Beverage, food and parcel sites still stack heavy cartons by hand at the end of the line. They need a floor-mounted palletizing robot arm, complete with its gripper. It takes closed cartons of the 600 × 400 mm module from a conveyor, singly or two end to end. It stacks them on pallets all round it and lays a cardboard slip sheet between layers. It works three shifts indoors, in carton dust, inside a fenced cell. The control cabinet stands apart and is not part of this job.

The load must stay level wherever the arm goes. It must stay held until it is set down if the air or the control supply fails. Customers also fit their own tools, so the tool face is standard.

We are a robot builder with a machine shop, a sheet and plate shop and a welding bay. Foundries, forges, moulders, press shops, gear makers and catalogue suppliers are within reach.

| Target | Value |
|---|---|
| Volume | 1,000 a year |
| Load at the tool face | 185 kg, of which 150 kg is goods |
| Reach, turning axis to tool axis | 3,143 mm |
| Height of the gripped carton tops, 2,000 mm from the turning axis | 150 to 2,200 mm above the floor |
| Turning range | ±180° |
| Turning speed, loaded, at full reach | 140°/s |
| Repeatability | ±0.5 mm |
| Load out of level | 1° at most |
| Floor area, bolted to concrete | 1,200 × 1,200 mm at most |
| Mass with gripper | 2,100 kg at most |
| Supply | 400 V three-phase, 3 kW mean; air at 6 bar |
| Tool face | ISO 9409-1-125-6-M10 |
| Works cost without cabinet | €32,000 at most |

The designer's answer:

**Keeping the load level without paying for it**

Cartons need four motions: out, up, round, and a turn about the vertical. A serial arm with a driven wrist tilt would add a fifth motor, reducer, brake and amplifier channel. The €32,000 limit speaks against that, so I level the tool with linkages. One parallelogram runs beside the lower arm and holds an elbow plate upright. A second runs beside the forearm and holds the wrist upright.

A third linkage brings the forearm's motor down to the shoulder. A 550 mm crank pulls a rod to a 550 mm tail on the forearm. This also unloads the shoulder. With a motor at the elbow, the shoulder of a stretched arm would carry the payload at 3,143 − 390 = 2,753 mm, which is 5.0 kN m. With the rod, it carries the payload at the lower arm's 1,220 mm, which is 2.2 kN m.

The links are 1,220 and 1,300 mm. At 165° between them they span 2,498 mm. With 390 mm from the turning axis to the shoulder and 255 mm from wrist to tool axis, that gives 3,143 mm. I stop at 165° because the rod's lever has then shrunk to 550 × sin 15° = 142 mm. The rear levelling pins stand at 152°. Over the lower arm's range of −44° to +100° from upright, that rod keeps the same 170 mm lever at both ends.

**Height**

The shoulder is 740 mm above the base's underside. The pad's face hangs 463 mm under the wrist. To hold a carton top at 2,200 mm from a base on the floor, the forearm would point about 34° up. The crank pin would then be 311 mm under the shoulder axis, inside the turret's deck, which starts at 302 mm. So the base stands on a 1,000 mm riser. The forearm then points 13° down at 2,200 mm and 84° down at 150 mm, inside its range of 10° up to 126° down.

The riser doesn't move, so weight matters little and price matters more. I weld it from cut plate, with a 940 × 1,020 mm foot. Its openings let a fitter reach the turning reducer's bolts from below. The top is faced after welding, because welding pulls it out of flat.

**Torque at each axis**

- Shoulder: 185 kg plus about 220 kg of forearm, wrist and rods, × 9.81 × 1.22 m, gives 4.8 kN m. Lower arm and drive rod add about 1.5, so 6.3 kN m in all. A spring balancer would cut this, but it is another heavy assembly to buy and service. I take a longer motor instead: 53 N m × 184 × 0.85 = 8.3 kN m. The reducer limits this to 7.0 kN m, with 17.5 at peak.
- Forearm: payload and wrist, 245 kg × 9.81 × 1.3 m, ask 3.1 kN m, and about 3.2 with the links' own weight, which partly cancels. The reducer is rated at 4.9.
- Turning: I estimate 3,200 kg m² at full stretch. The peak of 9.8 kN m reaches 140°/s in about 0.8 s and 56° of turn. The motor then runs at 140/6 × 152 = 3,550 rpm, of 4,000.
- Tool: 12 N m × 60.5 × 0.85 = 0.62 kN m, against a reducer rating of 0.49. Two cartons and the gripper have about 25 kg m², so 0.49 kN m turns them through 90° in about 0.6 s.

All four reducers are bought cycloidal units. They have little backlash, and their own main bearings carry the links. The shoulder reducers enter through the cheeks from outside: their flanges are 398 and 326 mm across, in bores of 410 and 336 mm. A bolted flange then closes each cheek and carries the motor. Turning and tool axes use hollow reducers, with the motor beside them on a gear pair. The turning pinion runs at 18 m/s, so these gears are 16MnCr5, carburised and ground.

**Castings and pivots**

Turret, lower arm, crank, drive rod and forearm are ductile iron, sand cast. At 1,000 a year patterns pay, and cores give closed boxes that would take long welds to fabricate. The lower arm is about 218 × 200 mm with 13 mm walls. The peak shoulder torque puts about 40 MPa into it beside a core window. Those oval windows are where the main core rests in the mould. An aluminium forearm of the same shape would save nearly 70 kg, but sag 2.4 times as much, so it stays iron. The levelling rods, elbow plate and wrist housing are cast aluminium, since their loads are lower and most of them ride far out.

Every passive pivot has two opposed taper roller bearings, set without play for the sake of repeatability. Lip seals and caps keep the dust out. Standing load puts 3.2 kN m / 0.142 m = 22.5 kN into the drive rod, and I estimate 50 kN in the fastest swing. Its overhung pins are therefore 55 mm thick, in 42CrMo4, turned, tempered and ground. Caps and spacers are turned from mild steel. Guards and stays are laser-cut sheet, because press tools would not pay at this volume.

**Holding cartons and slip sheets**

A fork or clamp gripper cannot pick up a single sheet of card, so I use vacuum under a 400 × 1,200 mm pad, faced with foam. Its 65 cells have 0.31 m², which hold 14 kN at −0.45 bar. With two cartons, the joint between them can leave the middle row open, and about 12.8 kN remain. At full reach and 140°/s, 150 kg pull outward with 150 × 2.44² × 3.143 = 2.8 kN. At a friction of 0.5 that asks 5.6 kN of grip, plus 1.5 kN of weight: 7.1 kN. At the end of the ramp, speeding up adds 150 × 3.06 × 3.143 = 1.4 kN at right angles, which makes 3.2 kN of pull and 7.8 kN of grip. With cartons 500 mm high this peels with 3.2 × 0.25 = 0.8 kN m, and the narrow side bears (12.8 − 1.5) × 0.2 = 2.3 kN m. Each cell has a check valve, so a single carton doesn't lose the vacuum. It covers at least 25 cells, which hold 5.3 kN. Swung board wants twice the grip asked, 15.6 kN, so the ejector must hold −0.6 bar: 12.8 × 0.6 / 0.45 = 17.1 kN, for more air. The hose's 8 mm bore would starve it, so hose and rotary union must be wider too. How much the cartons leak at −0.6 bar must be measured first, as it sets the ejector's air and the hose's bore.

The ejector runs on the site's air. Its supply valve is open without current, and a non-return valve shuts the pad if the air fails. Cartons leak, so an air receiver with a check valve must keep the ejector running until the load is down; its size is to be worked out from the stronger ejector's air use and the longest set-down. Two aluminium channels on cross plates carry the pad. A deck plate and a spool join them to the standard tool face.

**Cables through a full turn**

The 41 mm trunk rises along the turning axis inside a tube. It twists freely over 1,500 mm, so ±180° is 120° per metre. The tool motor's cables follow the rear rod and enter the forearm through the hollow elbow shaft. Air and signal reach the gripper through a rotary union. Up to the wrist, the wiring is two harnesses that part under a cover on the rear rod, so either can be changed alone.

**Assembly and service**

The riser is levelled, anchored and grouted, and the base is dowelled to it. The turret comes down with its reducer already in it, guided by long dowels. Lower arm and crank hang from a hoist while their reducers go in from the sides. Forearm, wrist and rods follow, then gripper, cables and covers. Each rod eye has its own grease nipple. The ejector and channels come off with the foam in place.

**Check against the brief**

- Load: missed until the castings are thicker, since the wrist's struts see an estimated 59 MPa where 55 is usual; then to be tested. By calculation the drives carry 185 kg, with only 11 % in hand at the shoulder. The 150 kg of goods depends on the gripper weighing no more than 35 kg, which is its estimate without the stronger ejector and thicker channels, so its plates must shed what these add, once their mass is known. A single carton over about 68 kg must be swung more slowly, even at −0.6 bar. That misses 140°/s and stays open: I must ask the buyer for the heaviest single carton.
- Reach 3,143 mm, heights, ±180° and tool face: met.
- 140°/s, loaded, at full reach: missed at −0.45 bar, where the pad holds 12.8 of the 15.6 kN wanted; to be tested at −0.6 bar. By calculation only turns over about 112° touch it. The controller lowers top speeds for heavy lifts at long reach; turning must be left out of that, or the target is missed.
- Repeatability ±0.5 mm: to be tested.
- Level within 1°: I estimate up to 0.5° of tilt in the far corners, with up to 13.5 mm of sag. To be tested.
- Floor area: met, 940 × 1,020 mm of 1,200 × 1,200.
- Mass: met as drawn. The budget is 1,730 kg. The pieces add up to about 1,860 kg, so I am 8 % over my own figure. Of the 2,100 kg allowed, 240 remain for the thicker castings and channels, stronger ejector and receiver; the sum must be redone with them.
- Supply: 400 V and 6 bar met; 3 kW mean to be tested. My estimate uses all of it, so the cycle's power must be worked out first.
- Holding after a failure: provided for if the current fails; missed if the air fails, until the receiver is sized and fitted. To be tested.
- Volume: the processes are chosen for 1,000 a year; capacity is not costed, and has to be settled with our shops and suppliers.
- Cost: not costed; the parts and labour must be priced against €32,000 before release. Passive levelling, the plate riser, laser-cut sheet and the missing balancer serve it.
- Three shifts in dust: not shown. The life of reducers, bearings and cables must be calculated from the cycle, and the motors' sealing class specified.
- Slip sheets: not shown. Whether one sheet comes up alone, and how far it sags beside the 400 mm pad, needs a trial.

Some weak spots remain. The buffers are crash pads for about 40°/s, not full speed, and turning has only a seat for a stop. The controller alone would be too little to rely on there. So the turning, shoulder and forearm motors have safety-rated encoders, with which the cabinet's stop circuit must cut in before a pad is hit faster or the trunk overwound. Two cable bends are tight: 70 mm where 83 is usual, and 33 where 42 is. Both stay open until the cables are rerouted in wider bends. The turret's lip and the crank's neck see an estimated 123 MPa of tension, against about 140 that the cast skin endures. The wrist housing's struts see an estimated 59 MPa, slightly over the 55 that is usual for cast aluminium. The gripper's channels see 69 MPa beside the pad's bolts, of 95 that they endure. All four miss a margin of 1.5. They need strain gauges on the first robot and, before that, thicker sections, to bring the iron under 140 / 1.5 = 93 MPa, the cast aluminium under 55 / 1.5 = 37 and the channels under 95 / 1.5 = 63; a heavier wrist eats into the shoulder's 11 %. How thick, a stress calculation must show, within the room that the folded arm leaves round the crank.

The model below still lacks the stronger ejector with its wider air line, the receiver, the thicker castings and channels, the wider cable bends and the lighter gripper plates, and I won't release it without all of them.

design.py (build123d, millimetres) builds the pieces and their assembly, and ends with product, the parts list, where each made piece names the folder of its shop programs. Its other words: bodies: what moves as one, the first standing still; joins: how the copies of a body hold; joints: a tree, each at 0 in the pose drawn; loops: pins that close a linkage; couples: gears, screws, belts and cables; order: each copy with the way it comes from, and how far; show: about six seconds of the product at work; stands: false if it is held, hung or bolted down; mounted: what a wall, door or bench holds; yearly: how many are made in a year; spec: the ratings, loads, sizes and flows of such a product; drives: what moves each axis; tools: tool points with their payload; harnesses: wires and cables with their ends, holds and runs, cut to length. Part 1 of 5:

FILE: design.py
"""Four-axis palletizing robot, 185 kg at 3143 mm, on a welded riser, with a foam vacuum gripper.

Turret, links and wrist are drawn in side frames: x along the link, y across it in the arm's plane, z toward the robot's right.
"""

import math
from bisect import bisect
from contextlib import contextmanager
from functools import cache
from typing import NamedTuple

from build123d import *


class Holes(NamedTuple):
    """Like holes that go in under a plane. thread: tapped depth. spot: diameter and height of a spot face or counterbore above the plane."""
    plane: Plane
    places: list
    d: float
    depth: float
    thread: float = 0
    spot: tuple = ()
    sink: float = 0
    fine: float = 0
    reamed: bool = False

    @property
    def pitch(self):
        return self.fine or PITCH[self.d]

    def seats(self, lift=0):
        return [self.plane.location * Pos(x, y, lift) for x, y in self.places]


class Bore(NamedTuple):
    """A stepped bore under a plane: (diameter, depth) from the mouth inward, and the mouth's lead-in."""
    plane: Plane
    steps: list
    lead: float = 1


class Taper(NamedTuple):
    """An ISO 355 taper roller bearing. abut: the bore of what bears on the cup's back, and the outside of what bears on the cone's small end; the cage runs between them."""
    name: str
    bore: float
    od: float
    width: float
    cone: float
    cup: float
    roller: float
    abut: tuple
    grams: tuple


class Pivot(NamedTuple):
    """Two taper bearings, back to back on an overhung pin. Lengths count from the face of the ear that holds the pin. keeper: thickness, screw, radius of its screws."""
    bearing: Taper
    seal: tuple
    keeper: tuple
    root: float
    eye_r: float
    eye_w: float
    cap_t: float
    screw: float
    screws: int
    screw_r: float

    @property
    def collar(self):
        return EYE_GAP + self.seal[2] + SEAL_ROOM

    @property
    def inner_cup(self):
        return self.collar + self.bearing.width

    @property
    def outer_cup(self):
        return self.inner_cup + EYE_SHOULDER

    @property
    def spacer(self):
        return EYE_SHOULDER + 2 * (self.bearing.width - self.bearing.cone)

    @property
    def clamp_at(self):
        return self.outer_cup + self.bearing.width

    @property
    def reach(self):
        return EYE_GAP + self.eye_w


class Fork(NamedTuple):
    """A pivot between two lugs, with a stub shaft and a taper bearing on each side. Widths count from the middle."""
    bearing: Taper
    seal: tuple
    root: float
    hub: float
    inside: float
    outside: float
    lug_r: float
    cap_d: float
    screws: int
    screw_r: float

    @property
    def cone_at(self):
        return self.outside - FORK_SPIGOT - self.bearing.width

    @property
    def stub_end(self):
        return self.cone_at + self.bearing.cone + 1


class Dowel(NamedTuple):
    """An ISO 8734 pin, or a diamond pin of its size. sunk: how deep it is pressed in."""
    d: float
    length: float
    sunk: float


class Reducer(NamedTuple):
    """A two-stage cycloidal reducer. Lengths count from the carrier's face. nose: the spigot's length beyond the flange. way: the grease way through carrier and discs."""
    carrier: float
    journal: float
    spigot: float
    flange: float
    flange_from: float
    flange_to: float
    length: float
    bore: float
    pins: int
    pin_circle: float
    pin_d: float
    throw: float
    sun_r: float
    spur_r: float
    cam_d: float
    nose: float
    way: tuple
    carrier_dowels: list
    case_dowels: list


class Motor(NamedTuple):
    """A flanged AC servomotor with brake and absolute encoder. stack: where its stator ends."""
    square: float
    flange_t: float
    stack: float
    body: float
    length: float
    pilot: float
    screw: float
    screw_r: float
    shaft: float
    shaft_l: float
    key: tuple
    plug: tuple


def polar(r, angle, about=(0, 0)):
    return about[0] + r * math.cos(math.radians(angle)), about[1] + r * math.sin(math.radians(angle))


def ring(r, count, start=0):
    return [polar(r, start + 360 * k / count) for k in range(count)]


def grid(xs, ys):
    return [(x, y) for x in xs for y in ys]


def facing(origin, way):
    """The plane at origin that looks along way."""
    return Plane(origin, x_dir=(1, 0, 0) if abs(way[0]) < 1e-9 else (-way[1], way[0], 0), z_dir=way)


def side(place, z, way):
    return facing((*place, z), (0, 0, way))


def level(x, y, z, way=1):
    return facing((x, y, z), (0, way, 0))


def behind(plane, depth):
    """The plane that looks the other way, so far under this one."""
    return facing(plane.offset(-depth).origin, tuple(-plane.z_dir))


def flipped(places):
    """Places on one face, as the face that lies on it sees them."""
    return [(x, -y) for x, y in places]


def radial(place, r, angle, z=0):
    return facing((*polar(r, angle, place), z), (*polar(1, angle), 0))


RISER_H = 1000
SHOULDER_H = 740
SHOULDER_X = 390
LOWER_ARM = 1220
FOREARM = 1300
CRANK = 550
REAR_PIN = polar(550, 152)
FRONT_PIN = polar(540, 29)
J4_X = 255
FLANGE_DROP = 160
J2_POSE, J2_RANGE = 52, (-44, 100)  # forward from upright
J3_POSE, J3_RANGE = 46, (-10, 126)  # down from level
J1_RANGE, J4_RANGE = (-180, 180), (-360, 360)
ORIGIN = (0, 0)
SHOULDER = (SHOULDER_X, 0)
HORN = (SHOULDER_X + REAR_PIN[0], REAR_PIN[1])

# Shop practice
DRAFT = 1.5
PRESS = 0.06  # a pressed shaft over its bore, H7/s6
SNUG = 0.02  # a bearing's journal over its bore, m6, or its cup over its seat, N7
PUSH = 0.02  # a journal or stub under its bore, g6, where screws clamp it
SLIP, WIDE_SLIP = 0.05, 0.25  # a spigot under its bore
LEAD = 0.8
EDGE_BREAK = 0.4  # at 45 degrees, on the cut edges that a hand meets
PITCH = {4: 0.7, 5: 0.8, 6: 1, 8: 1.25, 10: 1.5, 12: 1.75, 16: 2, 20: 2.5}
CLEAR = {4: 4.5, 5: 5.5, 6: 6.6, 8: 9, 10: 11, 12: 13.5, 16: 17.5, 20: 22}
SINK = 2.24  # ISO 10642 head, in diameters
LOCK_WASHER = (6.4, 11, 0.7)  # DIN 6798 A, its teeth pressed flat
WASHERS = {6: (6.4, 12, 1.6), 8: (8.4, 16, 1.6), 20: (21, 37, 3)}  # ISO 7089
HARD_WASHER = (17, 28, 2.5)  # ISO 7092; under an M16 it presses on the iron with 320 MPa
DOWEL, SMALL_DOWEL, GUIDE_DOWEL = Dowel(10, 24, 12), Dowel(6, 16, 8), Dowel(12, 50, 18)
# A spigot or one round dowel centres a joint, and one diamond pin clocks it. This takes up 0.15 of pitch error either way
DIAMOND_UNDER, DIAMOND_LAND, DIAMOND_WAIST = 0.04, 0.2, 0.7  # its head under size; the width of its lands and of its waist, in diameters
SHEET = 2.28
BEND_R = 3
CORD, CORD_LEAD, CORD_RECESS = 2.5, 3.4, 2  # O-rings, squeezed 20 % in a chamfer or a recess
BIG_RING, SMALL_RING, WAY_RING, RING_RIM = 121, 51, 11, 4.5  # the O-rings on flat faces
GREASE_WAY = 8
ZERO_HOLE = (6, 9)  # at an axis's zero, a gauge drops into one such hole on each of its two links

# Passive pivots: ISO 355 bearings and DIN 3760 seals (shaft, bore, width)
B32008 = Taper("32008", 40, 68, 19, 19, 14.5, 6.6, (60, 46), (89, 181))
B30211 = Taper("30211", 55, 100, 22.75, 21, 18, 10.6, (90, 64), (231, 469))
B30214 = Taper("30214", 70, 125, 26.25, 24, 21, 12.9, (112, 81), (412, 838))
SHIM_T = 1  # a fork's shims and an eye's spacer are picked at assembly, in steps of 0.025, until the pivot has no play
EYE_GAP, SEAL_ROOM = 4, 2
EYE_SHOULDER = 12  # between the cups' backs: the load centres lie 42 mm apart in a light eye and 54 mm in a heavy one
EYE_SPIGOT, EYE_CAP_FLOOR = 7, 2
FORK_SPIGOT, FORK_CAP_T, FORK_RECESS, FORK_SCREW = 8, 8, 4, 6
PIN_SCREW, EAR_FLOOR = 16, 13
PIN_WASHER = (17, 45, 6)  # DIN 6340; wider than a levelling pin's bore, so that the aluminium round it takes the screw's load
LIGHT = Pivot(B32008, (50, 68, 8), (7, 6, 12), 30, 49, 68, 6, 5, 4, 40.5)
HEAVY = Pivot(B30211, (70, 100, 10), (9, 8, 17), 36, 72, 80, 8, 6, 10, 60)
ELBOW_FORK = Fork(B30214, (105, 125, 12), 48, 104, 111, 165, 92, 168, 8, 74)
WRIST_FORK = Fork(B30211, (70, 90, 10), 28, 66, 73, 140, 76, 146, 6, 62)
WRIST_STUB_SCREW, WRIST_STUB_HEAD = 12, (20, 13)
STUB_BORE, STUB_END = 32, 100
LINER = (31.75, 1.6)  # a nylon tube between that bore and the cables: across, wall
HUB_NUT, HUB_NUT_SLOT = (75, 11, 2), (7, 3)  # DIN 981 KM11: across, high, pitch; its slots: wide, deep
TAB_WASHER, TAB, TAB_TEETH = (67, 81, 1.5), (8, 2.2), (17, 6)  # DIN 5406 MB11: across ring and teeth, thick; inner tab: wide, long; teeth: count, wide
TAB_SLOT = (9, 2.4)  # in the shaft's thread: wide, deep
HUB_CAP_T, HUB_CAP_FLOOR = 14, 4
DRIVE_FACE = EYE_GAP + HEAVY.eye_w / 2  # the ears of crank and forearm
REAR_FACE = -262  # the ears of turret and elbow plate
PLATE_IN = -ELBOW_FORK.outside - FORK_CAP_T - EYE_GAP
PLATE_OUT = PLATE_IN - HEAVY.eye_w
REAR_ROD_Z = REAR_FACE - EYE_GAP - LIGHT.eye_w / 2
FRONT_ROD_Z = PLATE_IN + EYE_GAP + LIGHT.eye_w / 2
WRIST_EAR_FACE = FRONT_ROD_Z + LIGHT.eye_w / 2 + EYE_GAP

# Drives
BIG_MOTOR = Motor(174, 20, 164, 256, 302, 114.3, 12, 100, 35, 79, (10, 8, 50), (40, 44, 36, 60))
LONG_MOTOR = BIG_MOTOR._replace(stack=200, body=292, length=338)  # J2 has no balancer, so its motor has a third more iron
SMALL_MOTOR = Motor(130, 14, 100, 156, 198, 110, 8, 72.5, 24, 55, (8, 7, 32), (23, 28, 26, 44))
MOTORS = dict(J1=("Large motor", BIG_MOTOR), J2=("Long motor", LONG_MOTOR), J3=("Large motor", BIG_MOTOR), J4=("Wrist motor", SMALL_MOTOR))
SOCKETS_TURN = dict(J1=180, J2=-90, J3=90, J4=0)
SMALL_PLUG = (12, 16, 18, 28)  # plugs: thread, body, height of the outlet, its length
MOTOR_PILOT_L, MOTOR_SHOULDER = 8, 12
OUTLET_ANGLE, OUTLET_R, OUTLET_Z = 100, 212, 220  # J1's old grease leaves under the reducer, by a plug in a notch of the base
J1_REDUCER = Reducer(340, 322, 376, 456, 5, 95, 110, 112, 48, 178, 10, 2.5, 64, 56, 48, 25, polar(148, OUTLET_ANGLE), ring(148, 2), [polar(212, 7.5)])
J2_REDUCER = Reducer(316, 300, 350, 398, 55, 85, 130, 58, 52, 162, 9, 2, 19.5, 69, 52, 45, (0, -105), [(-90, 0)], [polar(188, 7.5)])
J3_REDUCER = Reducer(250, 239, 280, 326, 80, 110, 122, 58, 52, 129, 7, 1.6, 16.5, 49.5, 42, 12, (-98, 0), [(0, 90)], [polar(153, 10)])
J4_REDUCER = Reducer(160, 148, 190, 224, 8, 68, 76, 46, 32, 86, 7, 1.6, 28, 28, 24, 14, (-37, 0), [polar(52, 60)], [(104, 0)])
MAIN_SEAL_H, MAIN_SEAL_GRIP, CARRIER_PILOT = 10, 0.6, 7
SPUR_GAP, SPUR_W = 2, 12
J1_GEARS = dict(module=3, pinion=33, wheel=117, width=30)
J4_GEARS = dict(module=2, pinion=48, wheel=88, width=16)
BACKLASH = 0.1
J1_SLEEVE, J4_SLEEVE = (170, 104, 143), (84, 43, 104)  # centre sleeve: flange, bore, end
J1_WHEEL_SCREWS, J4_WHEEL_SCREWS = (8, ring(75, 8)), (5, ring(36, 6))
J1_WHEEL_BEARING, J4_WHEEL_BEARING = (120, 150, 16), (50, 65, 7)  # 6824, 6810
WHEEL_NECK, WHEEL_PILOT = 6, 3
J1_TUBE_SEAL, J4_TUBE_SEAL = (100, 120, 12), (40, 52, 7)
J1_TUBE_BORE, J4_TUBE_BORE = 88.9, 31.75
J1_TUBE_SEAT, J4_TUBE_SEAT = 24, 15
J1_CARRIER_BOLTS, J1_CASE_BOLTS = ring(148, 18, 10), ring(212, 24, -30)
J1_BOLTS_DOWN, J1_SPOT = J1_CASE_BOLTS[12:16], (30, 2.5)  # on the open rear rim, with washers on bare spot faces: across, deep
J1_BOLTS_UP, J1_BOLT_GRIP = [place for place in J1_CASE_BOLTS if place not in J1_BOLTS_DOWN], 58  # where cheeks and motor keep a cutter from the floor, the circle is bolted from below
J2_CARRIER_BOLTS, J3_CARRIER_BOLTS, J4_CARRIER_BOLTS = ring(140, 20), ring(112, 16, 11.25), ring(68, 12, 15)
J2_CASE_BOLTS, J3_CASE_BOLTS, J4_CASE_BOLTS = ring(188, 24), ring(153, 18), ring(104, 8, 22.5)

# Heights of the J1 stack from the shoulder axis, and of the J4 stack from the wrist pivot
BASE_H = 245
BASE_TOP = BASE_H - SHOULDER_H
TURRET_UNDER = BASE_TOP + J1_REDUCER.flange_to
J1_WHEEL_AT = BASE_TOP + J1_SLEEVE[2]
J1_ROOF = J1_WHEEL_AT + J1_GEARS["width"] - WHEEL_PILOT + WHEEL_NECK
TURRET_FLOOR, TURRET_DECK, TURRET_BOSS, J1_SEAT = -365, -302, -283, -245
J1_MOTOR_ANGLE = 116
J1_MOTOR_AT = polar(J1_GEARS["module"] * (J1_GEARS["pinion"] + J1_GEARS["wheel"]) / 2, J1_MOTOR_ANGLE)  # x, z
TOOL_FLANGE_T = 26
J4_FACE = TOOL_FLANGE_T - FLANGE_DROP
WRIST_UNDER = J4_FACE + J4_REDUCER.flange_to
J4_WHEEL_AT = J4_FACE + J4_SLEEVE[2]
J4_ROOF = J4_WHEEL_AT + J4_GEARS["width"] - WHEEL_PILOT + WHEEL_NECK
WRIST_DECK, J4_SEAT, WRIST_DRUM_R = 0, 22, 115
J4_MOTOR_AT = (J4_X, J4_GEARS["module"] * (J4_GEARS["pinion"] + J4_GEARS["wheel"]) / 2)

# Shoulder
CHEEK_OUT, CARRIER_AT, MOTOR_AT = 235, 228, 262
J2_RING = dict(od=490, bore=410, inner=150, hub=340, bolts=ring(227, 12, 15), dowels=ring(227, 2), jacks=ring(227, 2, 7.5),
               spare=[place for angle in (-37.5, -22.5, -7.5, 22.5, 37.5) for place in ring(227, 2, angle)] + [polar(227, angle) for angle in (112.5, 120, 127.5)])
J3_RING = dict(od=410, bore=336, inner=125, hub=262, bolts=ring(186, 14, 90), dowels=ring(186, 2), jacks=ring(186, 2, -6), spare=ring(186, 2, 6) + ring(186, 2, 83))
FLANGE_RIM, FLANGE_SPIGOT = 20, 11
ARM_FACE = CARRIER_AT - J2_REDUCER.flange_to
CRANK_FACE = J3_REDUCER.flange_to - CARRIER_AT

# Riser
RISER = (760, 840)
RISER_WALL, RISER_PLATE, RISER_FOOT_T = 12.7, 31.75, 25.4
RISER_TOP_T, RISER_SEAT = 30, 624  # the robot's seat is faced across the top plate after welding
RISER_LAND, RISER_FOOT_RIM = 12, 90  # foot plate
RISER_LEG, RISER_ARCH, RISER_RAIL = 150, 130, 110
RISER_INSIDE = RISER[1] - 2 * RISER_LAND - 2 * RISER_WALL

# Base casting
BASE_BODY, BASE_CORNER, BASE_DECK, BASE_WALL = (560, 600), 90, 195, 16
BASE_FOOT, BASE_FOOT_T = (610, 800), 34
BASE_BOLTS = grid((-265, -175, 175, 265), (-360, 360))
BASE_DOWELS = grid((0,), (-360, 360))
STOP_SEAT, STOP_SEAT_AT = (70, 150), (262, 0, BASE_H - 12)  # stays empty on a robot that makes a full turn; a cell that needs less bolts its stop here
BASE_SEAT_T = 42
PANEL, PANEL_X, PANEL_Z, PANEL_T = (340, 140), -290, 112, 4.76
PANEL_SCREWS = grid((-158, 0, 158), (-58, 58))
PANEL_WINDOW_R = 30  # the robot's tilting moment passes round the corners of the opening behind the panel

# Outlines run anticlockwise round circles (x, y, r), hollow where r is negative; corner lists are (x, y, corner radius)
LEFT_CHEEK = [(-132, -372, 20), (235, -322, 70), (405, -190, 90), (*SHOULDER, 200), (110, 290, -105), (*HORN, 82), (-430, -90, -300)]
LEFT_CHEEK_Z = (-186, -229)
LEFT_WINDOW = [(-5, -325, 30), (178, -325, 30), (174, -5, 40), (110, 58, 40), (-5, 42, 35)]
LEFT_POCKETS = [[(95, 88, 12), (190, 72, 12), (245, 165, 12), (95, 160, 12)], [(-105, 20, 12), (-40, 20, 12), (-25, 72, -12), (70, 85, 12), (70, 165, 12), (-130, 180, 12)],
                [(17, -361, 10), (82, -361, 10), (82, -338, 10), (17, -338, 10)], [(-124, -358, 16), (-20, -358, 16), (-32, -145, 12), (-106, -145, 12)]]
RIGHT_CHEEK = [(40, -372, 20), (235, -322, 70), (405, -192, 90), (*SHOULDER, 240), (115, 102, -48), (92, 2, 52), (-60, -190, -150)]
RIGHT_CHEEK_Z = (172, 229)
TURRET_PLAN = [(0, 0, 256), (-160, -190, 103), (180, -140, 80), (180, 140, 80)]
# The drive rod's pull twists both cheeks against the chin's lip, so the chin rises into a saddle under each ring, with a wide fillet
TURRET_CHIN, CHIN_EDGE = [(226, -390, 8), (285, -380, 40), (480, -270, 90), (540, -110, 20), (226, -110, 20)], 6
CHIN_TROUGH = [(128, -382, 40), (275, -352, 40), (402, -226, -24), (402, -420, 40), (640, -420, 40), (640, 0, 40), (128, 0, 40)]
LEFT_SADDLE, RIGHT_SADDLE = (-170, 36), (J2_RING["inner"], 28)  # its face, its fillet
# The drives stop each axis inside its range, and the buffers are crash pads behind that. Squeezed 40 %, a large one takes 0.8 kJ and a small one 0.16 kJ:
# the loaded arm at 40 degrees a second, over three times teaching speed. After a harder blow, pads and reducer are renewed.
BUFFER, J2_BUFFER = (40, 24, 8, 13), (60, 50, 12, 18)  # across, high, stud and its length
CHIN_NOSE = (406, -278, (26, 100))  # two buffers meet the lower arm a degree past its forward limit
NOSE_RIM = (7, 8, 5)  # round their feet: wide, high, and the room that they bulge into
REAR_STOP, REAR_STOP_LEAN = (104, 31, 121), 66  # one meets it a degree past its rear limit
DECK_RIB, DECK_PAD_H = [(-128, -125, 6), (-104, -125, 6), (-104, 84, -10), (-48, 84, 8), (-48, 140, 8), (-104, 140, -10), (-104, 200, 6), (-128, 200, 6)], 16
J1_ZERO_AT = (-230, -160)
TOOLING_LUG = (14, 211)  # width of the lug that the casting stands on in the mill, and the stub that stays
GEAR_ROOM_R, GEAR_DRUM_R = 183, 197

# Lofted links: rows of (x, y0, y1, z0, z1, corner radius)
LOWER_ARM_ROWS = [(40, -172, 60, -100, 120, 26), (200, -186, 41, -100, 128, 26), (330, -183, 40, -100, 108, 26), (480, -183, 35, -100, 100, 26), (730, -182, 38, -102, 102, 26),
                  (860, -176, 50, -134, 134, 26), (980, -160, 62, -160, 160, 26), (1100, -128, 73, -161, 161, 22), (1220, -84, 80, -159, 159, 18)]
LOWER_ARM_WALL, FORK_ROOT = 13, 998
ARM_DISC_R, ARM_DRUM_R, ARM_DRUM_Z = 240, 185, (-50, 58)
ARM_FRONT_WINDOWS, ARM_REAR_WINDOWS, ARM_WINDOW = (335, 540, 745), (455, 640), (115, 76)
ARM_STOPS = [([(205, -5, 8), (300, -5, 10), (262, 140, 10), (180, 110, 8)], 80), ([(97, -154, 8), (123, -288, 6), (200, -232, 10), (150, -130, 8)], -12)]
ARM_BOSS, ARM_BOSS_AT = (44, 130), (325, 57)  # for the user's equipment
FOREARM_ROWS = [(-550, -58, 58, 49, 92, 14), (-480, -42, 96, 48, 93, 14), (-420, -18, 134, 44, 95, 15), (-335, 14, 196, -30, 97, 20), (-250, 22, 233, -94, 99, 22), (-160, -8, 247, -99, 99, 22),
                (-60, -62, 253, -99, 99, 22), (50, -58, 259, -99, 99, 22), (140, 35, 266, -99, 99, 22), (220, 92, 272, -97, 97, 22), (320, 100, 272, -93, 93, 22), (420, 82, 249, -89, 89, 22),
                (600, 40, 198, -81, 81, 21), (900, -36, 119, -69, 69, 20), (1080, -70, 79, -63, 63, 19), (1180, -72, 68, -62, 62, 18), (1300, -63, 63, -61, 61, 18)]
FOREARM_WALL, FOREARM_HOLLOW = 10, (-330, 1215)
FOREARM_HUB_R, FOREARM_END_R, DRIVE_EAR_R, DRIVE_EAR_BACK = 104, 70, 68, 97
FOREARM_WINDOWS, FOREARM_WINDOW = {1: (-215, 440, 760, 1110), -1: (-215, 540, 790, 1020)}, (96, 56)
FOREARM_SLOT, FOREARM_SLOT_W = [(1180, -34, 8), (1400, -18, 8), (1400, 100, 8), (1180, 100, 8)], 30  # the cables leave the nose here
FOREARM_PAD = [(-104, 100, 12), (150, 100, 30), (215, 135, 12), (215, 244, 12), (-104, 226, 12)]
# The crank's neck flares into its hub, and clears the lower arm's back until the folded arm has squeezed its buffers
CRANK_ROWS = [(90, -60, 140, -113, -63, 14), (170, -60, 131, -112, -59, 10), (195, -21, 128, -112, -48, 10), (260, -34, 120, -92, 34, 14), (330, -38, 110, -28, 88, 14),
              (405, -50, 98, 36, 106, 14), (470, -58, 84, 46, 106, 14), (550, -60, 60, 49, 104, 14)]
CRANK_HUB_R, CRANK_HUB_IN, CRANK_EAR_BACK = 192, -58, 109
CRANK_POCKETS = [([(262, -18, 12), (335, -18, 12), (335, 88, 12), (262, 98, 12)], 10), ([(375, -24, 12), (465, -34, 12), (465, 60, 12), (375, 80, 12)], 96)]

# Rods, elbow plate and wrist
DRIVE_ROD = [(0, 0, 64), (290, -130, -200), (LOWER_ARM - 290, -130, -200), (LOWER_ARM, 0, 64), (LOWER_ARM - 320, -10, 220), (320, -10, 220)]
DRIVE_ROD_T, DRIVE_ROD_WEB = 70, 22
DRIVE_ROD_POCKET = [(112, 12, 12), (240, 86, -215), (590, 86, 12), (590, 194, 12), (262, 194, 204), (68, 82, 12)]
REAR_ROD_BAR, FRONT_ROD_BAR = (46, 54), (36, 50)
FLUTE_EDGE, FLUTE_DEPTH = 8, 10
REAR_FLUTES, FRONT_FLUTES = ((100, 172), (335, 548), (592, 908), (952, 1120)), ((90, 245), (295, 675), (725, 1105), (1155, 1210))
REAR_ROD_CLIPS, REAR_ROD_PAD = (210, 570, 930), -42
HOSE_STAYS, HOSE_LIFT, STAY_SCREWS = (270, 700, 1130), 66, 9
PLATE_HUB_R = 106
PLATE_GROOVE = (66, 91, 40)  # keeps the hub's walls even: radii and depth
PLATE_PORT_ANGLE, PLATE_BRIDGE = 265, (26, 13)  # the grease way crosses the groove inside a rib: wide, high
PLATE_FRONT, PLATE_FRONT_Z = [(0, 0, 98), (*FRONT_PIN, 48)], (-183, -222)
PLATE_REAR, PLATE_REAR_Z = [(0, 0, 100), (-250, 160, 72), (*REAR_PIN, 50)], (-212, -250)
PLATE_POST_AT, PLATE_POST_Z = [(-300, 180), (95, 112)], -302
COVER_T, COVER_H, COVER_WALL = 5, 72, 5
COVER_SPOT = (13, 1.5)  # spot faces under its screws' heads: across, deep
COVER_ENTRY, COVER_ENTRY_H = 217, 46  # degrees and height on the cover
COVER_SLOT = 16  # from the rim to the grommet, so that the cover goes on over the laid cables
COVER_HUMP = [(0, 0, 82), (*polar(96, COVER_ENTRY - 15), 24), (*polar(96, COVER_ENTRY + 15), 24)]
WRIST_FRAME = [(0, 0, 62), (345, -46, 16), (*FRONT_PIN, 56), (40, 215, -145)]
WRIST_FRAME_Z, WRIST_WALL_Z = (-75, -99), -124
WRIST_RIB, WRIST_RIB_Z = [(345, -46, 14), (*FRONT_PIN, 54), (348, 229, 12)], -65  # the front rod pulls beside the frame, so both struts to its ear are deeper
WRIST_WINDOWS = [[(352, 56, 16), (392, 56, 30), (462, 205, 14), (420, 222, 20), (352, 190, 26)], [(135, 56, 6), (292, 56, 12), (292, 165, 12)]]
WRIST_WALL = [(20, -61, 8), (356, -61, 12), (372, 46, 10), (20, 46, 8)]
WRIST_POCKETS = ((86, 200), (214, 280), (294, 348))
WRIST_GUSSET, WRIST_GUSSET_X = [(-8, -86, 4), (215, -86, 4), (-8, 10, 4)], (330, 346)
GUSSET_WINDOW = [(14, -64, 6), (66, -64, 6), (66, -40, 6), (14, -18, 6)]
WRIST_ARM = [(0, 0, 62), (200, -47, 14), (200, -2, 14), (150, 110, -90)]

# Gripper
TOOL_BOLTS, TOOL_DOWEL, TOOL_PILOT = ring(62.5, 6, 30), (62.5, 0), (80, 8)  # ISO 9409-1-125-6-M10
SPOOL = dict(flange=200, waist=86, bore=50, length=120, rim=18)
SPOOL_BOLTS, DECK_DOWELS = ring(88, 6), ring(88, 2, 90)
DECK, DECK_T = (280, 220), 19.05
BEAM, BEAM_L, BEAM_X = (127, 44.45, 6.35), 840, 114
DECK_BOLTS = (-68, 0, 68)
# The channels stand back to back on the ends of two cross plates, which keep them square and lead their load straight into the deck:
# the fastest swing puts 44 MPa into their upper flanges and 69 MPa beside the pad's bolts, of 95 MPa that they endure
CROSS, CROSS_Y, CROSS_WAY = (190, 114.3, 15.875), 95, 70  # the tool lines pass through the way
CROSS_END_SCREWS, CROSS_TOP_SCREWS = (-36, 0, 36), (-54, 54)
LID_T, FRAME_T, SIEVE_T, FOAM_T = 2.28, 7.94, 6.35, 20
# The cells have 0.31 m2, which hold 14 kN at -0.45 bar, or 12.8 with the middle row open. At the end of the ramp to 140 degrees a second at full reach,
# 150 kg need 7.8 kN at a friction of 0.5, and twice that is wanted, so the ejector must reach -0.6 bar. They peel with 0.8 kN m, of 2.3 kN m that the narrow side bears.
PAD, CELL, CELL_PITCH, CELLS = (400, 1200), (65, 80), (76, 90), (5, 13)
CELL_PLACES = grid(*[[pitch * (k - count // 2) for k in range(count)] for pitch, count in zip(CELL_PITCH, CELLS)])
PLENUM_ROW, PLENUM_SPINE = (352, 66), 52  # a chamber over each row of cells, with ribs between them, and the way that joins them
PAD_BOLTS = [CELL_PITCH[1] * k for k in (-4.5, -2.5, -0.5, 0.5, 2.5, 4.5)]
RIM_BOLTS, PAD_HOLE = grid((-188, 188), (-585, -315, 315, 585)), 7
KEY_HOLE, CELL_R = 15, 23  # each bolt comes out through the foam, where four cells meet or by a notch in its edge; 8 mm of wall stay round it
VALVE = (10, 6, 3)  # thread, length and bore of the check valve that shuts an uncovered cell
EJECTOR, EJECTOR_Y, EJECTOR_PORT, EJECTOR_FOOT = (170, 130, 235), -3.5 * CELL_PITCH[1], 44, (204, 6)
EJECTOR_SCREWS = grid((-CELL_PITCH[0] / 2, CELL_PITCH[0] / 2), (-CELL_PITCH[1], CELL_PITCH[1]))
SENSOR_AT = (240, -70)

# Wiring hardware
TRUNK, TWO_MOTORS, J2_LINES, BUNDLE, ONE_MOTOR, TOOL_PAIR, J4_LINES = 41, 30, 23, 21, 19, 18, 14  # bundles
STANDOFF_SHORT, STANDOFF_LONG = 30, 40
CLIP_T, CLIP_LINER = 2.2, 2.8
SADDLE_SCREWS, SADDLE_W, SADDLE_H = grid((-30, 30), (0,)), 25, TRUNK / 2 + CLIP_LINER
# From the panel the trunk goes down the riser, clamped to two bars behind the rails, and rises free along the J1 axis for 1500 mm:
# 120 degrees of twist a metre, which its thickest cable bears
CABLE_BAR, CABLE_BAR_CLAMPS = (90, 6.35), [(-150, 78, 910), (0, 170, 85)]
BUSH = (78, 14, 4)  # in both mouths of the J1 tube: bore, neck, flange
BRACKET_T, BRACKET_R, BRACKET_Z, BRACKET_FOOT, BRACKET_CLAMP = 6.35, 9, -88, 50, (30, 30)  # the twist ends at this clamp, beside the crank's path
BRACKET_CLIP = (-210, -70)  # on its back, where the trunk comes down again, as far behind as its thickest cable needs to bend
BRACKET = [(-128, -300, 2), (-48, -300, 2), (-48, -200, -30), (70, -5, 10), (70, 48, 6), (-10, 48, 6), (-105, -52, -40), (-224, -52, 6), (-224, -115, 10), (-128, -225, -30)]
BRACKET_SCREWS = grid((-110, -66), (119,))
GUARD = [(-100, -292, 6), (-60, -332, 6), (107, -332, 20), (219, -314, 6), (219, -258, 6), (120, -258, 6), (104, -270, -6), (6, -270, -6), (6, 4, 6), (-100, 4, 6)]
GUARD_SCREWS, GUARD_TIES = grid((-88, -22), (-10, -55, -80, -120)) + [(205, -302)], grid((-55,), (-195, -20))
GUARD_HOLES = grid((-73, -61, -49, -37), (-104,))  # for the user's cable ties
ROD_COVER = dict(width=58, leg=29, over=30)
SLEEVE_PLATE, SLEEVE_PLATE_X, SLEEVE_POSTS, SLEEVE_PAD = (176, 92), 242, ((182, 238, 278, 318), (-37, 37)), -44
SOCKETS, AIR_INLET, BATTERY_AT = (-108, -48), (2, 0), 84
SOCKET_CUT, SOCKET_SCREWS = (35, 82), grid((-16, 16), (-51.5, 51.5))  # heavy-duty connector, size 16B
BATTERY_SCREWS = grid((-48, 48), (-34, 34))
DOG_SLOT = (6.35, 5)  # in the J4 tube, for the rotary union's driving pin: width, and depth to its centre


# Features

def belt(circles, inset=0):
    """The face inside a line that runs round circles."""
    wheels = [(Vector(x, y), r - inset) for x, y, r in circles]
    spans = []
    for (a, ra), (b, rb) in zip(wheels, wheels[1:] + wheels[:1]):
        out = (b - a).normalized().rotate(Axis.Z, -math.degrees(math.acos((ra - rb) / (b - a).length)))
        spans.append((a + out * ra, b + out * rb))
    edges = []
    for (a, b), (c, _) in zip(spans, spans[1:] + spans[:1]):
        edges += [Edge.make_line(a, b), Edge.make_tangent_arc(b, b - a, c)]
    face = Face(Wire(edges))
    return face if face.normal_at().Z > 0 else -face


def rounded(corners):
    """The circles that round a polygon's corners."""
    circles = []
    for before, (x, y, r), after in zip(corners[-1:] + corners[:-1], corners, corners[1:] + corners[:1]):
        a, b = (Vector(p[0] - x, p[1] - y).normalized() for p in (before, after))
        centre = Vector(x, y) + (a + b) * (abs(r) / a.cross(b).length)
        circles.append((centre.X, centre.Y, r))
    return circles


def oblong(width, height, r, centre=ORIGIN):
    return [(centre[0] + i * (width / 2 - r), centre[1] + j * (height / 2 - r), r) for i, j in ((-1, -1), (1, -1), (1, 1), (-1, 1))]


def slab(circles, start, end, edge=0, back=0, on=Plane.XY, draft=DRAFT):
    """A cast plate that narrows from start to end. edge and back round its far and near rim."""
    with BuildPart() as plate:
        outline = belt(circles).moved(Pos(0, 0, start))
        extrude(outline if end > start else -outline, abs(end - start), taper=draft)
        for z, r in ((end, edge), (start, back)):
            if r:
                fillet(plate.faces().filter_by(Plane.XY).sort_by(lambda face: abs(face.center().Z - z))[0].edges(), r)
    return plate.part.moved(on.location)


def bar(circles, thickness, edge):
    """A cast plate that narrows both ways from the parting."""
    return slab(circles, 0, thickness / 2, edge) + slab(circles, 0, -thickness / 2, edge)


def boss(place, r, start, end, edge=0, on=Plane.XY, draft=DRAFT):
    """A round cast boss that narrows from start to end."""
    with BuildPart() as cone:
        with BuildSketch(Plane.XZ) as half:
            corners = [(0, start), (r, start), (r - abs(end - start) * math.tan(math.radians(draft)), end), (0, end)]
            Polygon(*(corners if end > start else corners[::-1]), align=None)
            if edge:
                fillet(half.vertices().sort_by_distance(corners[2])[0], edge)
        revolve(axis=Axis.Z)
    return cone.part.moved(on.location * Pos(*place))


def spread(stock):
    """How much wider a drafted wall is at the foot of its stock."""
    return stock * math.tan(math.radians(DRAFT))


def barrel(place, r, half):
    return boss(place, r, 0, half) + boss(place, r, 0, -half)


def rod(d, start, end, place=ORIGIN, on=Plane.XY):
    return Solid.make_cylinder(d / 2, abs(end - start), Plane((*place, min(start, end)))).moved(on.location)


def tube(od, bore, start, end):
    return rod(od, start, end) - rod(bore, start, end)


def spun(points):
    """A solid of revolution about z from (radius, z) corners."""
    return Solid.revolve(Face(Wire.make_polygon([(r, 0, z) for r, z in points])), 360, Axis.Z)


def turned(start, outside, inside=(), leads=()):
    """The half section of a turned piece: (diameter, up to z) steps outside and inside, with a lead-in on each open edge. leads: other chamfers, by (diameter, z)."""
    def chain(steps):
        return [(d / 2, z) for (d, to), since in zip(steps, [start] + [z for _, z in steps]) for z in (since, to)]
    corners = chain(outside) + chain(inside or [(0, outside[-1][1])])[::-1]
    points = []
    for before, (r, z), after in zip(corners[-1:] + corners[:-1], corners, corners[1:] + corners[:1]):
        a, b = (Vector(p[0] - r, p[1] - z) for p in (before, after))
        lead = dict(leads).get((2 * r, z), min(LEAD, 0.3 * a.length, 0.3 * b.length))
        points += [Vector(r, z) + v.normalized() * lead for v in (a, b)] if r and lead and b.cross(a).Z > 0 else [Vector(r, z)]
    return Face(Wire.make_polygon([(p.X, 0, p.Y) for p in points]))


def row_at(rows, x):
    """A link's section at x, on curves through its rows that never overshoot them."""
    def slopes(k):
        rates = [[(v - u) / (b[0] - a[0]) for u, v in zip(a, b)] for a, b in zip(rows, rows[1:])][max(k - 1, 0):k + 1]
        return [2 * p * q / (p + q) if p * q > 0 else 0 for p, q in zip(rates[0], rates[-1])]
    k = min(max(bisect([row[0] for row in rows], x) - 1, 0), len(rows) - 2)
    h = rows[k + 1][0] - rows[k][0]
    t = (x - rows[k][0]) / h
    return [(1 + 2 * t) * (1 - t) ** 2 * a + t * (1 - t) ** 2 * h * p + t * t * (3 - 2 * t) * b + t * t * (t - 1) * h * q for a, b, p, q in zip(rows[k], rows[k + 1], slopes(k), slopes(k + 1))]


def flow(rows, wall=0, span=None, step=40):
    """A box section with round corners and draft, lofted through rows. With wall, the room inside it."""
    first, last = span or (rows[0][0], rows[-1][0])
    count = round((last - first) / step)
    sections = []
    for x in (first + (last - first) * k / count for k in range(count + 1)):
        here, ahead = row_at(rows, x), row_at(rows, x + 1)
        y0, y1, z0, z1 = (here[i] + wall * math.hypot(1, ahead[i] - here[i]) * (1 if i % 2 else -1) for i in range(1, 5))
        lean, mid = (z1 - z0) / 2 * math.tan(math.radians(DRAFT + 0.5)), (z0 + z1) / 2
        face = Face(Wire.make_polygon([(y0, mid), (y0 + lean, z0), (y1 - lean, z0), (y1, mid), (y1 - lean, z1), (y0 + lean, z1)]))
        face = face.fillet_2d(here[5] - wall / 2, [v for v in face.vertices() if abs(v.Y - mid) > 1])
        sections.append(Plane.YZ.offset(x) * face.outer_wire())
    return Solid.make_loft(sections)


def skin(rows, x, way, lift=0, z=0):
    """The plane that touches a link's rear (way 1) or front (way -1) face at x."""
    y, ahead = (row_at(rows, at)[2 if way > 0 else 1] for at in (x, x + 1))
    return radial((x, y), lift, math.degrees(math.atan(ahead - y)) + 90 * way, z)


def window(rows, x, way, size, out=8):
    """The oval plug that a core's print leaves in a link's wall."""
    with BuildPart() as plug:
        with BuildSketch(skin(rows, x, way, -32)):
            SlotOverall(*size)
        extrude(amount=32 + out)
    return plug.part


def drilled(*sets):
    """What drills and taps take out."""
    cuts = []
    for holes in sets:
        r = holes.d / 2
        core = round(holes.d - holes.pitch + 0.01, 1) / 2 if holes.thread else r
        mouth = [(0, holes.spot[1]), (holes.spot[0] / 2, holes.spot[1]), (holes.spot[0] / 2, 0)] if holes.spot else [(0, 0)]
        mouth += [(holes.sink / 2, 0), (r, r - holes.sink / 2)] if holes.sink else [(r, 0)]
        if holes.thread >= holes.depth:
            end = [(r, -holes.depth), (0, -holes.depth)]
        else:
            end = [(r, -holes.thread), (core, -holes.thread)] * bool(holes.thread) + [(core, -holes.depth), (0, -holes.depth - 0.6 * core)]
        cuts += [spun(mouth + end).moved(seat) for seat in holes.seats()]
    return cuts


def bored(*bores):
    cuts = []
    for plane, steps, lead in bores:
        points = [(d / 2, -z) for (d, depth), since in zip(steps, [lead] + [z for _, z in steps]) for z in (since, depth)]
        cuts.append(spun([(0, 0), (steps[0][0] / 2 + lead, 0), *points, (0, -steps[-1][1])]).moved(plane.location))
    return cuts


def tapped(plane, places, d, thread, spot=()):
    """Blind tapped holes, drilled three pitches deeper."""
    return Holes(plane, places, d, thread + 3 * PITCH[d], thread, spot)


def dowel_holes(plane, places, size=DOWEL):
    """The holes that dowels are pressed into."""
    return Holes(plane, places, size.d - SNUG, size.sunk + 2, reamed=True)


def slip_holes(plane, places, size=DOWEL, through=0):
    """The holes that go over dowels."""
    return Holes(plane, places, size.d + SNUG, (through or size.length - size.sunk) + 2, reamed=True)


def zero_hole(plane, depth=ZERO_HOLE[1]):
    return Holes(plane, [ORIGIN], ZERO_HOLE[0], depth, reamed=True)


def grease_port(plane, depth):
    """M10 x 1 for a DIN 71412 nipple or a DIN 906 plug."""
    return Holes(plane, [ORIGIN], 10, depth, 12, fine=1)


def ear_bore(plane, pivot):
    return Bore(plane, [(pivot.bearing.bore, pivot.root + 2)])


def ear_hole(plane, pivot, thickness=54):
    """The hole for the screw that draws a pin into its ear."""
    spot = (PIN_WASHER[1] + 2 if pivot is LIGHT else 28, thickness + 1 - pivot.root - EAR_FLOOR)
    return Holes(behind(plane, pivot.root + EAR_FLOOR), [ORIGIN], CLEAR[PIN_SCREW], EAR_FLOOR, spot=spot)


def eye_bores(plane, pivot):
    """The outer cup's seat with the shoulder, from the cap's side, and the seat of the inner cup and the seal."""
    seat, depth = pivot.bearing.od - SNUG, pivot.reach - pivot.outer_cup
    return Bore(plane, [(seat, depth), (pivot.bearing.abut[0], depth + EYE_SHOULDER + 1)]), Bore(behind(plane, pivot.eye_w), [(seat, pivot.inner_cup - EYE_GAP)])


def eye_holes(plane, pivot):
    return tapped(plane, ring(pivot.screw_r, pivot.screws, 180 / pivot.screws), pivot.screw, 2 * pivot.screw + 3)


def lug_bore(plane, fork):
    depth = fork.outside - fork.cone_at + SEAL_ROOM
    steps = {fork.bearing.od: depth, fork.seal[1]: depth + fork.seal[2] + 1, fork.seal[0] + 4: fork.outside - fork.inside + 1}
    return Bore(plane, list(steps.items()))


def lug_holes(plane, fork):
    return tapped(plane, ring(fork.screw_r, fork.screws, 180 / fork.screws), FORK_SCREW, 14)


def motor_holes(plane, motor):
    return tapped(plane, ring(motor.screw_r, 4, 45), motor.screw, 2 * motor.screw - 1)


def gear_room_bore(plane, bearing, seal, through):
    """The seats of a centre gear's bearing and of the cable tube's seal."""
    return Bore(plane, [(bearing[1], bearing[2]), (bearing[1] - 5, bearing[2] + SEAL_ROOM), (seal[1], bearing[2] + SEAL_ROOM + seal[2]), (seal[0] + 4, through)])


def clip_hole(plane):
    return tapped(plane, [ORIGIN], 6, 13)


def clip_seat(plane, turn):
    """A clip's screw stands at the origin, and its bundle passes along y on the -x side."""
    return Plane(plane.location * Rot(0, 0, turn))


# Machined features, which the screws follow

UP = level(0, 0, 0)  # plans of turret and wrist lie on this plane: their y is the side frame's -z
BASE_SEAT = Plane.XY.offset(BASE_H)
PANEL_FACE = facing((PANEL_X, 0, PANEL_Z), (-1, 0, 0))
BASE_RECESS = Bore(BASE_SEAT, [(BIG_RING + RING_RIM, CORD_RECESS)], 0.3)
BASE_BORE = Bore(BASE_SEAT.offset(-CORD_RECESS), [(J1_TUBE_SEAL[0], J1_TUBE_SEAT - CORD_RECESS), (J1_TUBE_BORE, BASE_SEAT_T - 1)])
STOP_FACE = Plane(STOP_SEAT_AT)
BASE_EARTH = side((-100, 225), BASE_DECK - 18, -1)
BASE_HOLES = dict(
    earth=tapped(BASE_EARTH, [ORIGIN], 6, 11.5),
    clamps=Holes(Plane.XY.offset(BASE_DECK), grid((-185, 185), (-205, 205)), 9, 20),  # for milling
    feet=Holes(Plane.XY.offset(BASE_FOOT_T - 2), BASE_BOLTS, CLEAR[20], BASE_FOOT_T, spot=(42, 4)),
    carrier=Holes(side(ORIGIN, BASE_H - BASE_SEAT_T + 2, -1), J1_CARRIER_BOLTS, CLEAR[16], BASE_SEAT_T, spot=(28, 4)),
    dowels=dowel_holes(BASE_SEAT, J1_REDUCER.carrier_dowels, GUIDE_DOWEL),
    riser=slip_holes(side(ORIGIN, 0, -1), BASE_DOWELS, GUIDE_DOWEL, BASE_FOOT_T),
    way=Holes(BASE_SEAT, [J1_REDUCER.way], GREASE_WAY, BASE_H - OUTLET_Z),
    outlet=grease_port(radial(ORIGIN, OUTLET_R, OUTLET_ANGLE, OUTLET_Z), OUTLET_R + 3 - math.hypot(*J1_REDUCER.way)),
    stop=tapped(STOP_FACE, grid((0,), (-45, 0, 45)), 16, 28),
    zero=zero_hole(Plane((*J1_ZERO_AT, BASE_DECK))),
    panel=tapped(PANEL_FACE, PANEL_SCREWS, 6, 12),
    **{name: tapped(facing((0, way * (BASE_BODY[1] / 2 + 10), 115), (0, way, 0)), grid((-70, 70), (-35, 35)), 12, 14) for name, way in (("left", 1), ("right", -1))})

TURRET_FACE = level(0, TURRET_UNDER, 0, -1)
J1_MOTOR_FACE = level(J1_MOTOR_AT[0], J1_SEAT, J1_MOTOR_AT[1])
J2_CHEEK, J3_CHEEK = side(SHOULDER, CHEEK_OUT, 1), side(SHOULDER, -CHEEK_OUT, -1)
HORN_EAR = side(HORN, REAR_FACE, -1)
TRUNK_CLIP = clip_seat(side(BRACKET_CLIP, BRACKET_Z - BRACKET_T, -1), 180)
DECK_PADS = level(0, TURRET_DECK + DECK_PAD_H, 0)
DECK_CLIPS = [clip_seat(level(150, DECK_PADS.origin.Y, -10), 0), clip_seat(level(-116, DECK_PADS.origin.Y, 48), 90)]
CHEEK_CLIPS = [clip_seat(side((190, -305), RIGHT_CHEEK_Z[1], 1), -90), clip_seat(side((242, -288), LEFT_CHEEK_Z[1], -1), 90)]
REAR_STOP_FACE = radial(REAR_STOP[:2], 0, REAR_STOP_LEAN, REAR_STOP[2])
SHOULDER_ZERO = 135  # where the cheeks' zero holes lie
TURRET_BORES = dict(
    pilot=Bore(TURRET_FACE, [(J1_REDUCER.spigot, J1_REDUCER.nose + 2)], CORD_LEAD),
    centre=gear_room_bore(level(0, J1_ROOF, 0, -1), J1_WHEEL_BEARING, J1_TUBE_SEAL, TURRET_BOSS - J1_ROOF + 1),
    motor=Bore(J1_MOTOR_FACE, [(BIG_MOTOR.pilot, 22)], CORD_LEAD),
    right=Bore(J2_CHEEK, [(J2_RING["bore"], 18)]),
    left=Bore(J3_CHEEK, [(J3_RING["bore"], 18)]),
    horn=ear_bore(HORN_EAR, LIGHT))

TURRET_HOLES = dict(
    case=Holes(level(0, TURRET_FLOOR - J1_SPOT[1], 0), J1_BOLTS_DOWN, CLEAR[16], TURRET_FLOOR - TURRET_UNDER, spot=(J1_SPOT[0], J1_SPOT[1] + 2)),
    case_threads=Holes(TURRET_FACE, flipped(J1_BOLTS_UP), 16, 29, 25),
    case_dowels=dowel_holes(TURRET_FACE, J1_REDUCER.case_dowels),
    right_dowels=dowel_holes(J2_CHEEK, J2_RING["dowels"]),
    left_dowels=dowel_holes(J3_CHEEK, J3_RING["dowels"]),
    motor=motor_holes(J1_MOTOR_FACE, BIG_MOTOR),
    right=tapped(J2_CHEEK, J2_RING["bolts"], 12, 23),
    left=tapped(J3_CHEEK, J3_RING["bolts"], 12, 23),
    horn=ear_hole(HORN_EAR, LIGHT, LEFT_CHEEK_Z[0] - REAR_FACE),
    buffers=tapped(facing((CHIN_NOSE[0], CHIN_NOSE[1], 0), (1, 0, 0)), grid((0,), CHIN_NOSE[2]), J2_BUFFER[2], J2_BUFFER[3] + 4),
    rear_buffer=tapped(REAR_STOP_FACE, [ORIGIN], J2_BUFFER[2], J2_BUFFER[3] + 4),
    guard=tapped(side(ORIGIN, LEFT_CHEEK_Z[1], -1), flipped(GUARD_SCREWS), 6, 13),
    bracket=tapped(DECK_PADS, BRACKET_SCREWS, 8, 16),
    inlet=grease_port(level(-155, TURRET_DECK, -30), 18),
    vent=grease_port(level(136, TURRET_DECK, -104), 18),
    dogs=Holes(level(0, TURRET_FLOOR, 0), [polar(241, 157.5 + 15 * k) for k in range(4)], 12, 30, 30),
    j1_zero=zero_hole(level(J1_ZERO_AT[0], TURRET_FLOOR, -J1_ZERO_AT[1]), 31),
    j2_zero=zero_hole(radial(SHOULDER, J2_RING["od"] / 2 + 3, SHOULDER_ZERO, J2_RING["inner"] + 12)),
    j3_zero=zero_hole(radial(SHOULDER, J3_RING["od"] / 2 + 3, SHOULDER_ZERO, -J3_RING["inner"] - 12)),
    floor_clamps=Holes(level(0, TURRET_FLOOR, 0), [polar(241, a) for a in (-28, 28, 145, 180, 212)], 9, 32),  # for milling
    cheek_clamps=Holes(side(ORIGIN, LEFT_CHEEK_Z[0], 1), [(-80, 130), (30, 125), (150, 125)], 9, 30))  # for milling

ARM_HUB = side(ORIGIN, ARM_FACE, 1)
ELBOW_LUGS = [side((LOWER_ARM, 0), way * ELBOW_FORK.outside, way) for way in (1, -1)]
ARM_BUFFERS = [skin(LOWER_ARM_ROWS, 955, -1, 14, z) for z in (-42, 42)] + [skin(LOWER_ARM_ROWS, x, 1, 4) for x in (880, 945)]  # met at 20.7 and 166 degrees
ARM_BUFFER_HOLES = [tapped(pad, [ORIGIN], 8, 16) for pad in ARM_BUFFERS]
ARM_PILOT = Bore(ARM_HUB, [(J2_REDUCER.spigot, J2_REDUCER.nose + 2)], CORD_LEAD)
ARM_CASE_HOLES = tapped(ARM_HUB, J2_CASE_BOLTS, 12, 23)
ARM_DOWEL_HOLES = dowel_holes(ARM_HUB, J2_REDUCER.case_dowels)
ARM_ZERO = zero_hole(radial(ORIGIN, ARM_DISC_R, SHOULDER_ZERO - 90, ARM_FACE - 12))
ARM_BOSS_HOLES = tapped(level(*ARM_BOSS_AT, 0), grid((0,), (-40, 40)), 8, 14)
ARM_PORTS = [grease_port(radial((LOWER_ARM, 0), ELBOW_FORK.lug_r, 45, way * (ELBOW_FORK.cone_at + 3)), 31) for way in (1, -1)]

CRANK_HUB = side(ORIGIN, CRANK_FACE, -1)
CRANK_EAR, TAIL_EAR = side((CRANK, 0), DRIVE_FACE, -1), side((-CRANK, 0), DRIVE_FACE, -1)
CRANK_PILOT = Bore(CRANK_HUB, [(J3_REDUCER.spigot, J3_REDUCER.nose + 2)], CORD_LEAD)
CRANK_CASE_HOLES = tapped(CRANK_HUB, J3_CASE_BOLTS, 12, 23)
CRANK_DOWEL_HOLES = dowel_holes(CRANK_HUB, J3_REDUCER.case_dowels)
CRANK_ZERO = zero_hole(radial(ORIGIN, CRANK_HUB_R, SHOULDER_ZERO - 180, CRANK_FACE + 12))
CRANK_EAR_HOLE = ear_hole(CRANK_EAR, HEAVY, CRANK_EAR_BACK - DRIVE_FACE)
CRANK_PORTS = Holes(side(ORIGIN, CRANK_HUB_IN, 1), ring(100, 3, 60), 10, 30, 10, fine=1)  # for milling, then plugged
ARM_FORK_HOLES = [Holes(side(ORIGIN, way * 162, way), grid((1095,), (-85 * way, 25 * way)), 10, 53, 20) for way in (1, -1)]  # for lifting and clamping
ARM_VENT, ARM_DRAIN = (grease_port(radial(ORIGIN, ARM_DISC_R - 1, angle, 90), 72) for angle in (135, 240))
CRANK_VENT, CRANK_DRAIN = (grease_port(radial(ORIGIN, CRANK_HUB_R, angle, -94), 60) for angle in (70, 290))
ARM_WELL_PORTS = Holes(side(ORIGIN, ARM_DRUM_Z[1], -1), ring(80, 4, 45), 10, 20, 10, fine=1)  # for milling, then plugged

ELBOW_HUBS = [Bore(side(ORIGIN, way * ELBOW_FORK.hub, way), [(ELBOW_FORK.bearing.bore, ELBOW_FORK.root + 4)]) for way in (1, -1)]
WRIST_HUBS = [Bore(side((FOREARM, 0), way * WRIST_FORK.hub, way), [(WRIST_FORK.bearing.bore, WRIST_FORK.root + 2)]) for way in (1, -1)]
NOSE_WALL = WRIST_FORK.hub - WRIST_FORK.root - 2 - FOREARM_SLOT_W / 2
WRIST_HUB_HOLES = [Holes(hub.plane.offset(-hub.steps[0][1]), [ORIGIN], WRIST_STUB_SCREW, NOSE_WALL + 1, NOSE_WALL + 1) for hub in WRIST_HUBS]
FOREARM_PAD_HOLES = [Holes(side(ORIGIN, way * (ELBOW_FORK.hub - 1), way), grid((-85, 85), (way * 120, way * 208)), 10, 16, 16) for way in (1, -1)]
FOREARM_END_HOLES = [Holes(side((1160, -30), way * 63, way), [ORIGIN], 10, 13, 13) for way in (1, -1)]
FOREARM_CLIPS = [clip_seat(skin(FOREARM_ROWS, x, -1, -26, 16).reverse(), -90) for x in (410, 1110)]

DRIVE_EYES = [side((x, 0), -HEAVY.eye_w / 2, -1) for x in (0, LOWER_ARM)]
REAR_EYES = [side((x, 0), -LIGHT.eye_w / 2, -1) for x in (0, LOWER_ARM)]
FRONT_EYES = [side((x, 0), way * LIGHT.eye_w / 2, way) for x, way in ((0, 1), (FOREARM, -1))]
DRIVE_ROD_HOLES = Holes(side(ORIGIN, DRIVE_ROD_WEB / 2, 1), grid((300, 560, LOWER_ARM - 560, LOWER_ARM - 300), (140,)), 6.8, DRIVE_ROD_WEB + 1)  # for clamping
REAR_ROD_HOLES = tapped(side(ORIGIN, REAR_ROD_PAD, -1), grid(REAR_ROD_CLIPS, (11,)), 6, 13)
SLEEVE_POST_HOLES = tapped(side(ORIGIN, SLEEVE_PAD, -1), grid(*SLEEVE_POSTS), 6, 13)
REAR_ROD_CLAMPS = Holes(side(ORIGIN, REAR_ROD_BAR[1] / 2, 1), grid((85, LOWER_ARM - 85), (0,)), 6.8, REAR_ROD_BAR[1])  # for milling
FRONT_ROD_CLAMPS = Holes(side(ORIGIN, FRONT_ROD_BAR[1] / 2, 1), grid((78, FOREARM - 78), (0,)), 6.8, FRONT_ROD_BAR[1])  # for milling
FRONT_ROD_HOLES = tapped(side(ORIGIN, -FRONT_ROD_BAR[1] / 2, -1), [(x + dx, 0) for x in HOSE_STAYS for dx in (-STAY_SCREWS, STAY_SCREWS)], 6, 13)


def eye_port(plane, pivot):
    """The grease way into a rod's eye, between its two bearings."""
    middle = plane.offset(pivot.outer_cup - EYE_SHOULDER / 2 - pivot.reach).origin
    return grease_port(radial((middle.X, 0), pivot.eye_r, 0 if middle.X else 180, middle.Z), pivot.eye_r + 1 - pivot.bearing.abut[0] / 2)


def eye_vent(plane, pivot):
    """The old grease leaves between the outer bearing and the cap."""
    under = plane.offset(-EYE_SPIGOT - 3).origin
    return grease_port(radial((under.X, 0), pivot.eye_r, 0 if under.X else 180, under.Z), pivot.eye_r + 1 - pivot.bearing.od / 2)


PLATE_HUB = side(ORIGIN, PLATE_OUT, -1)
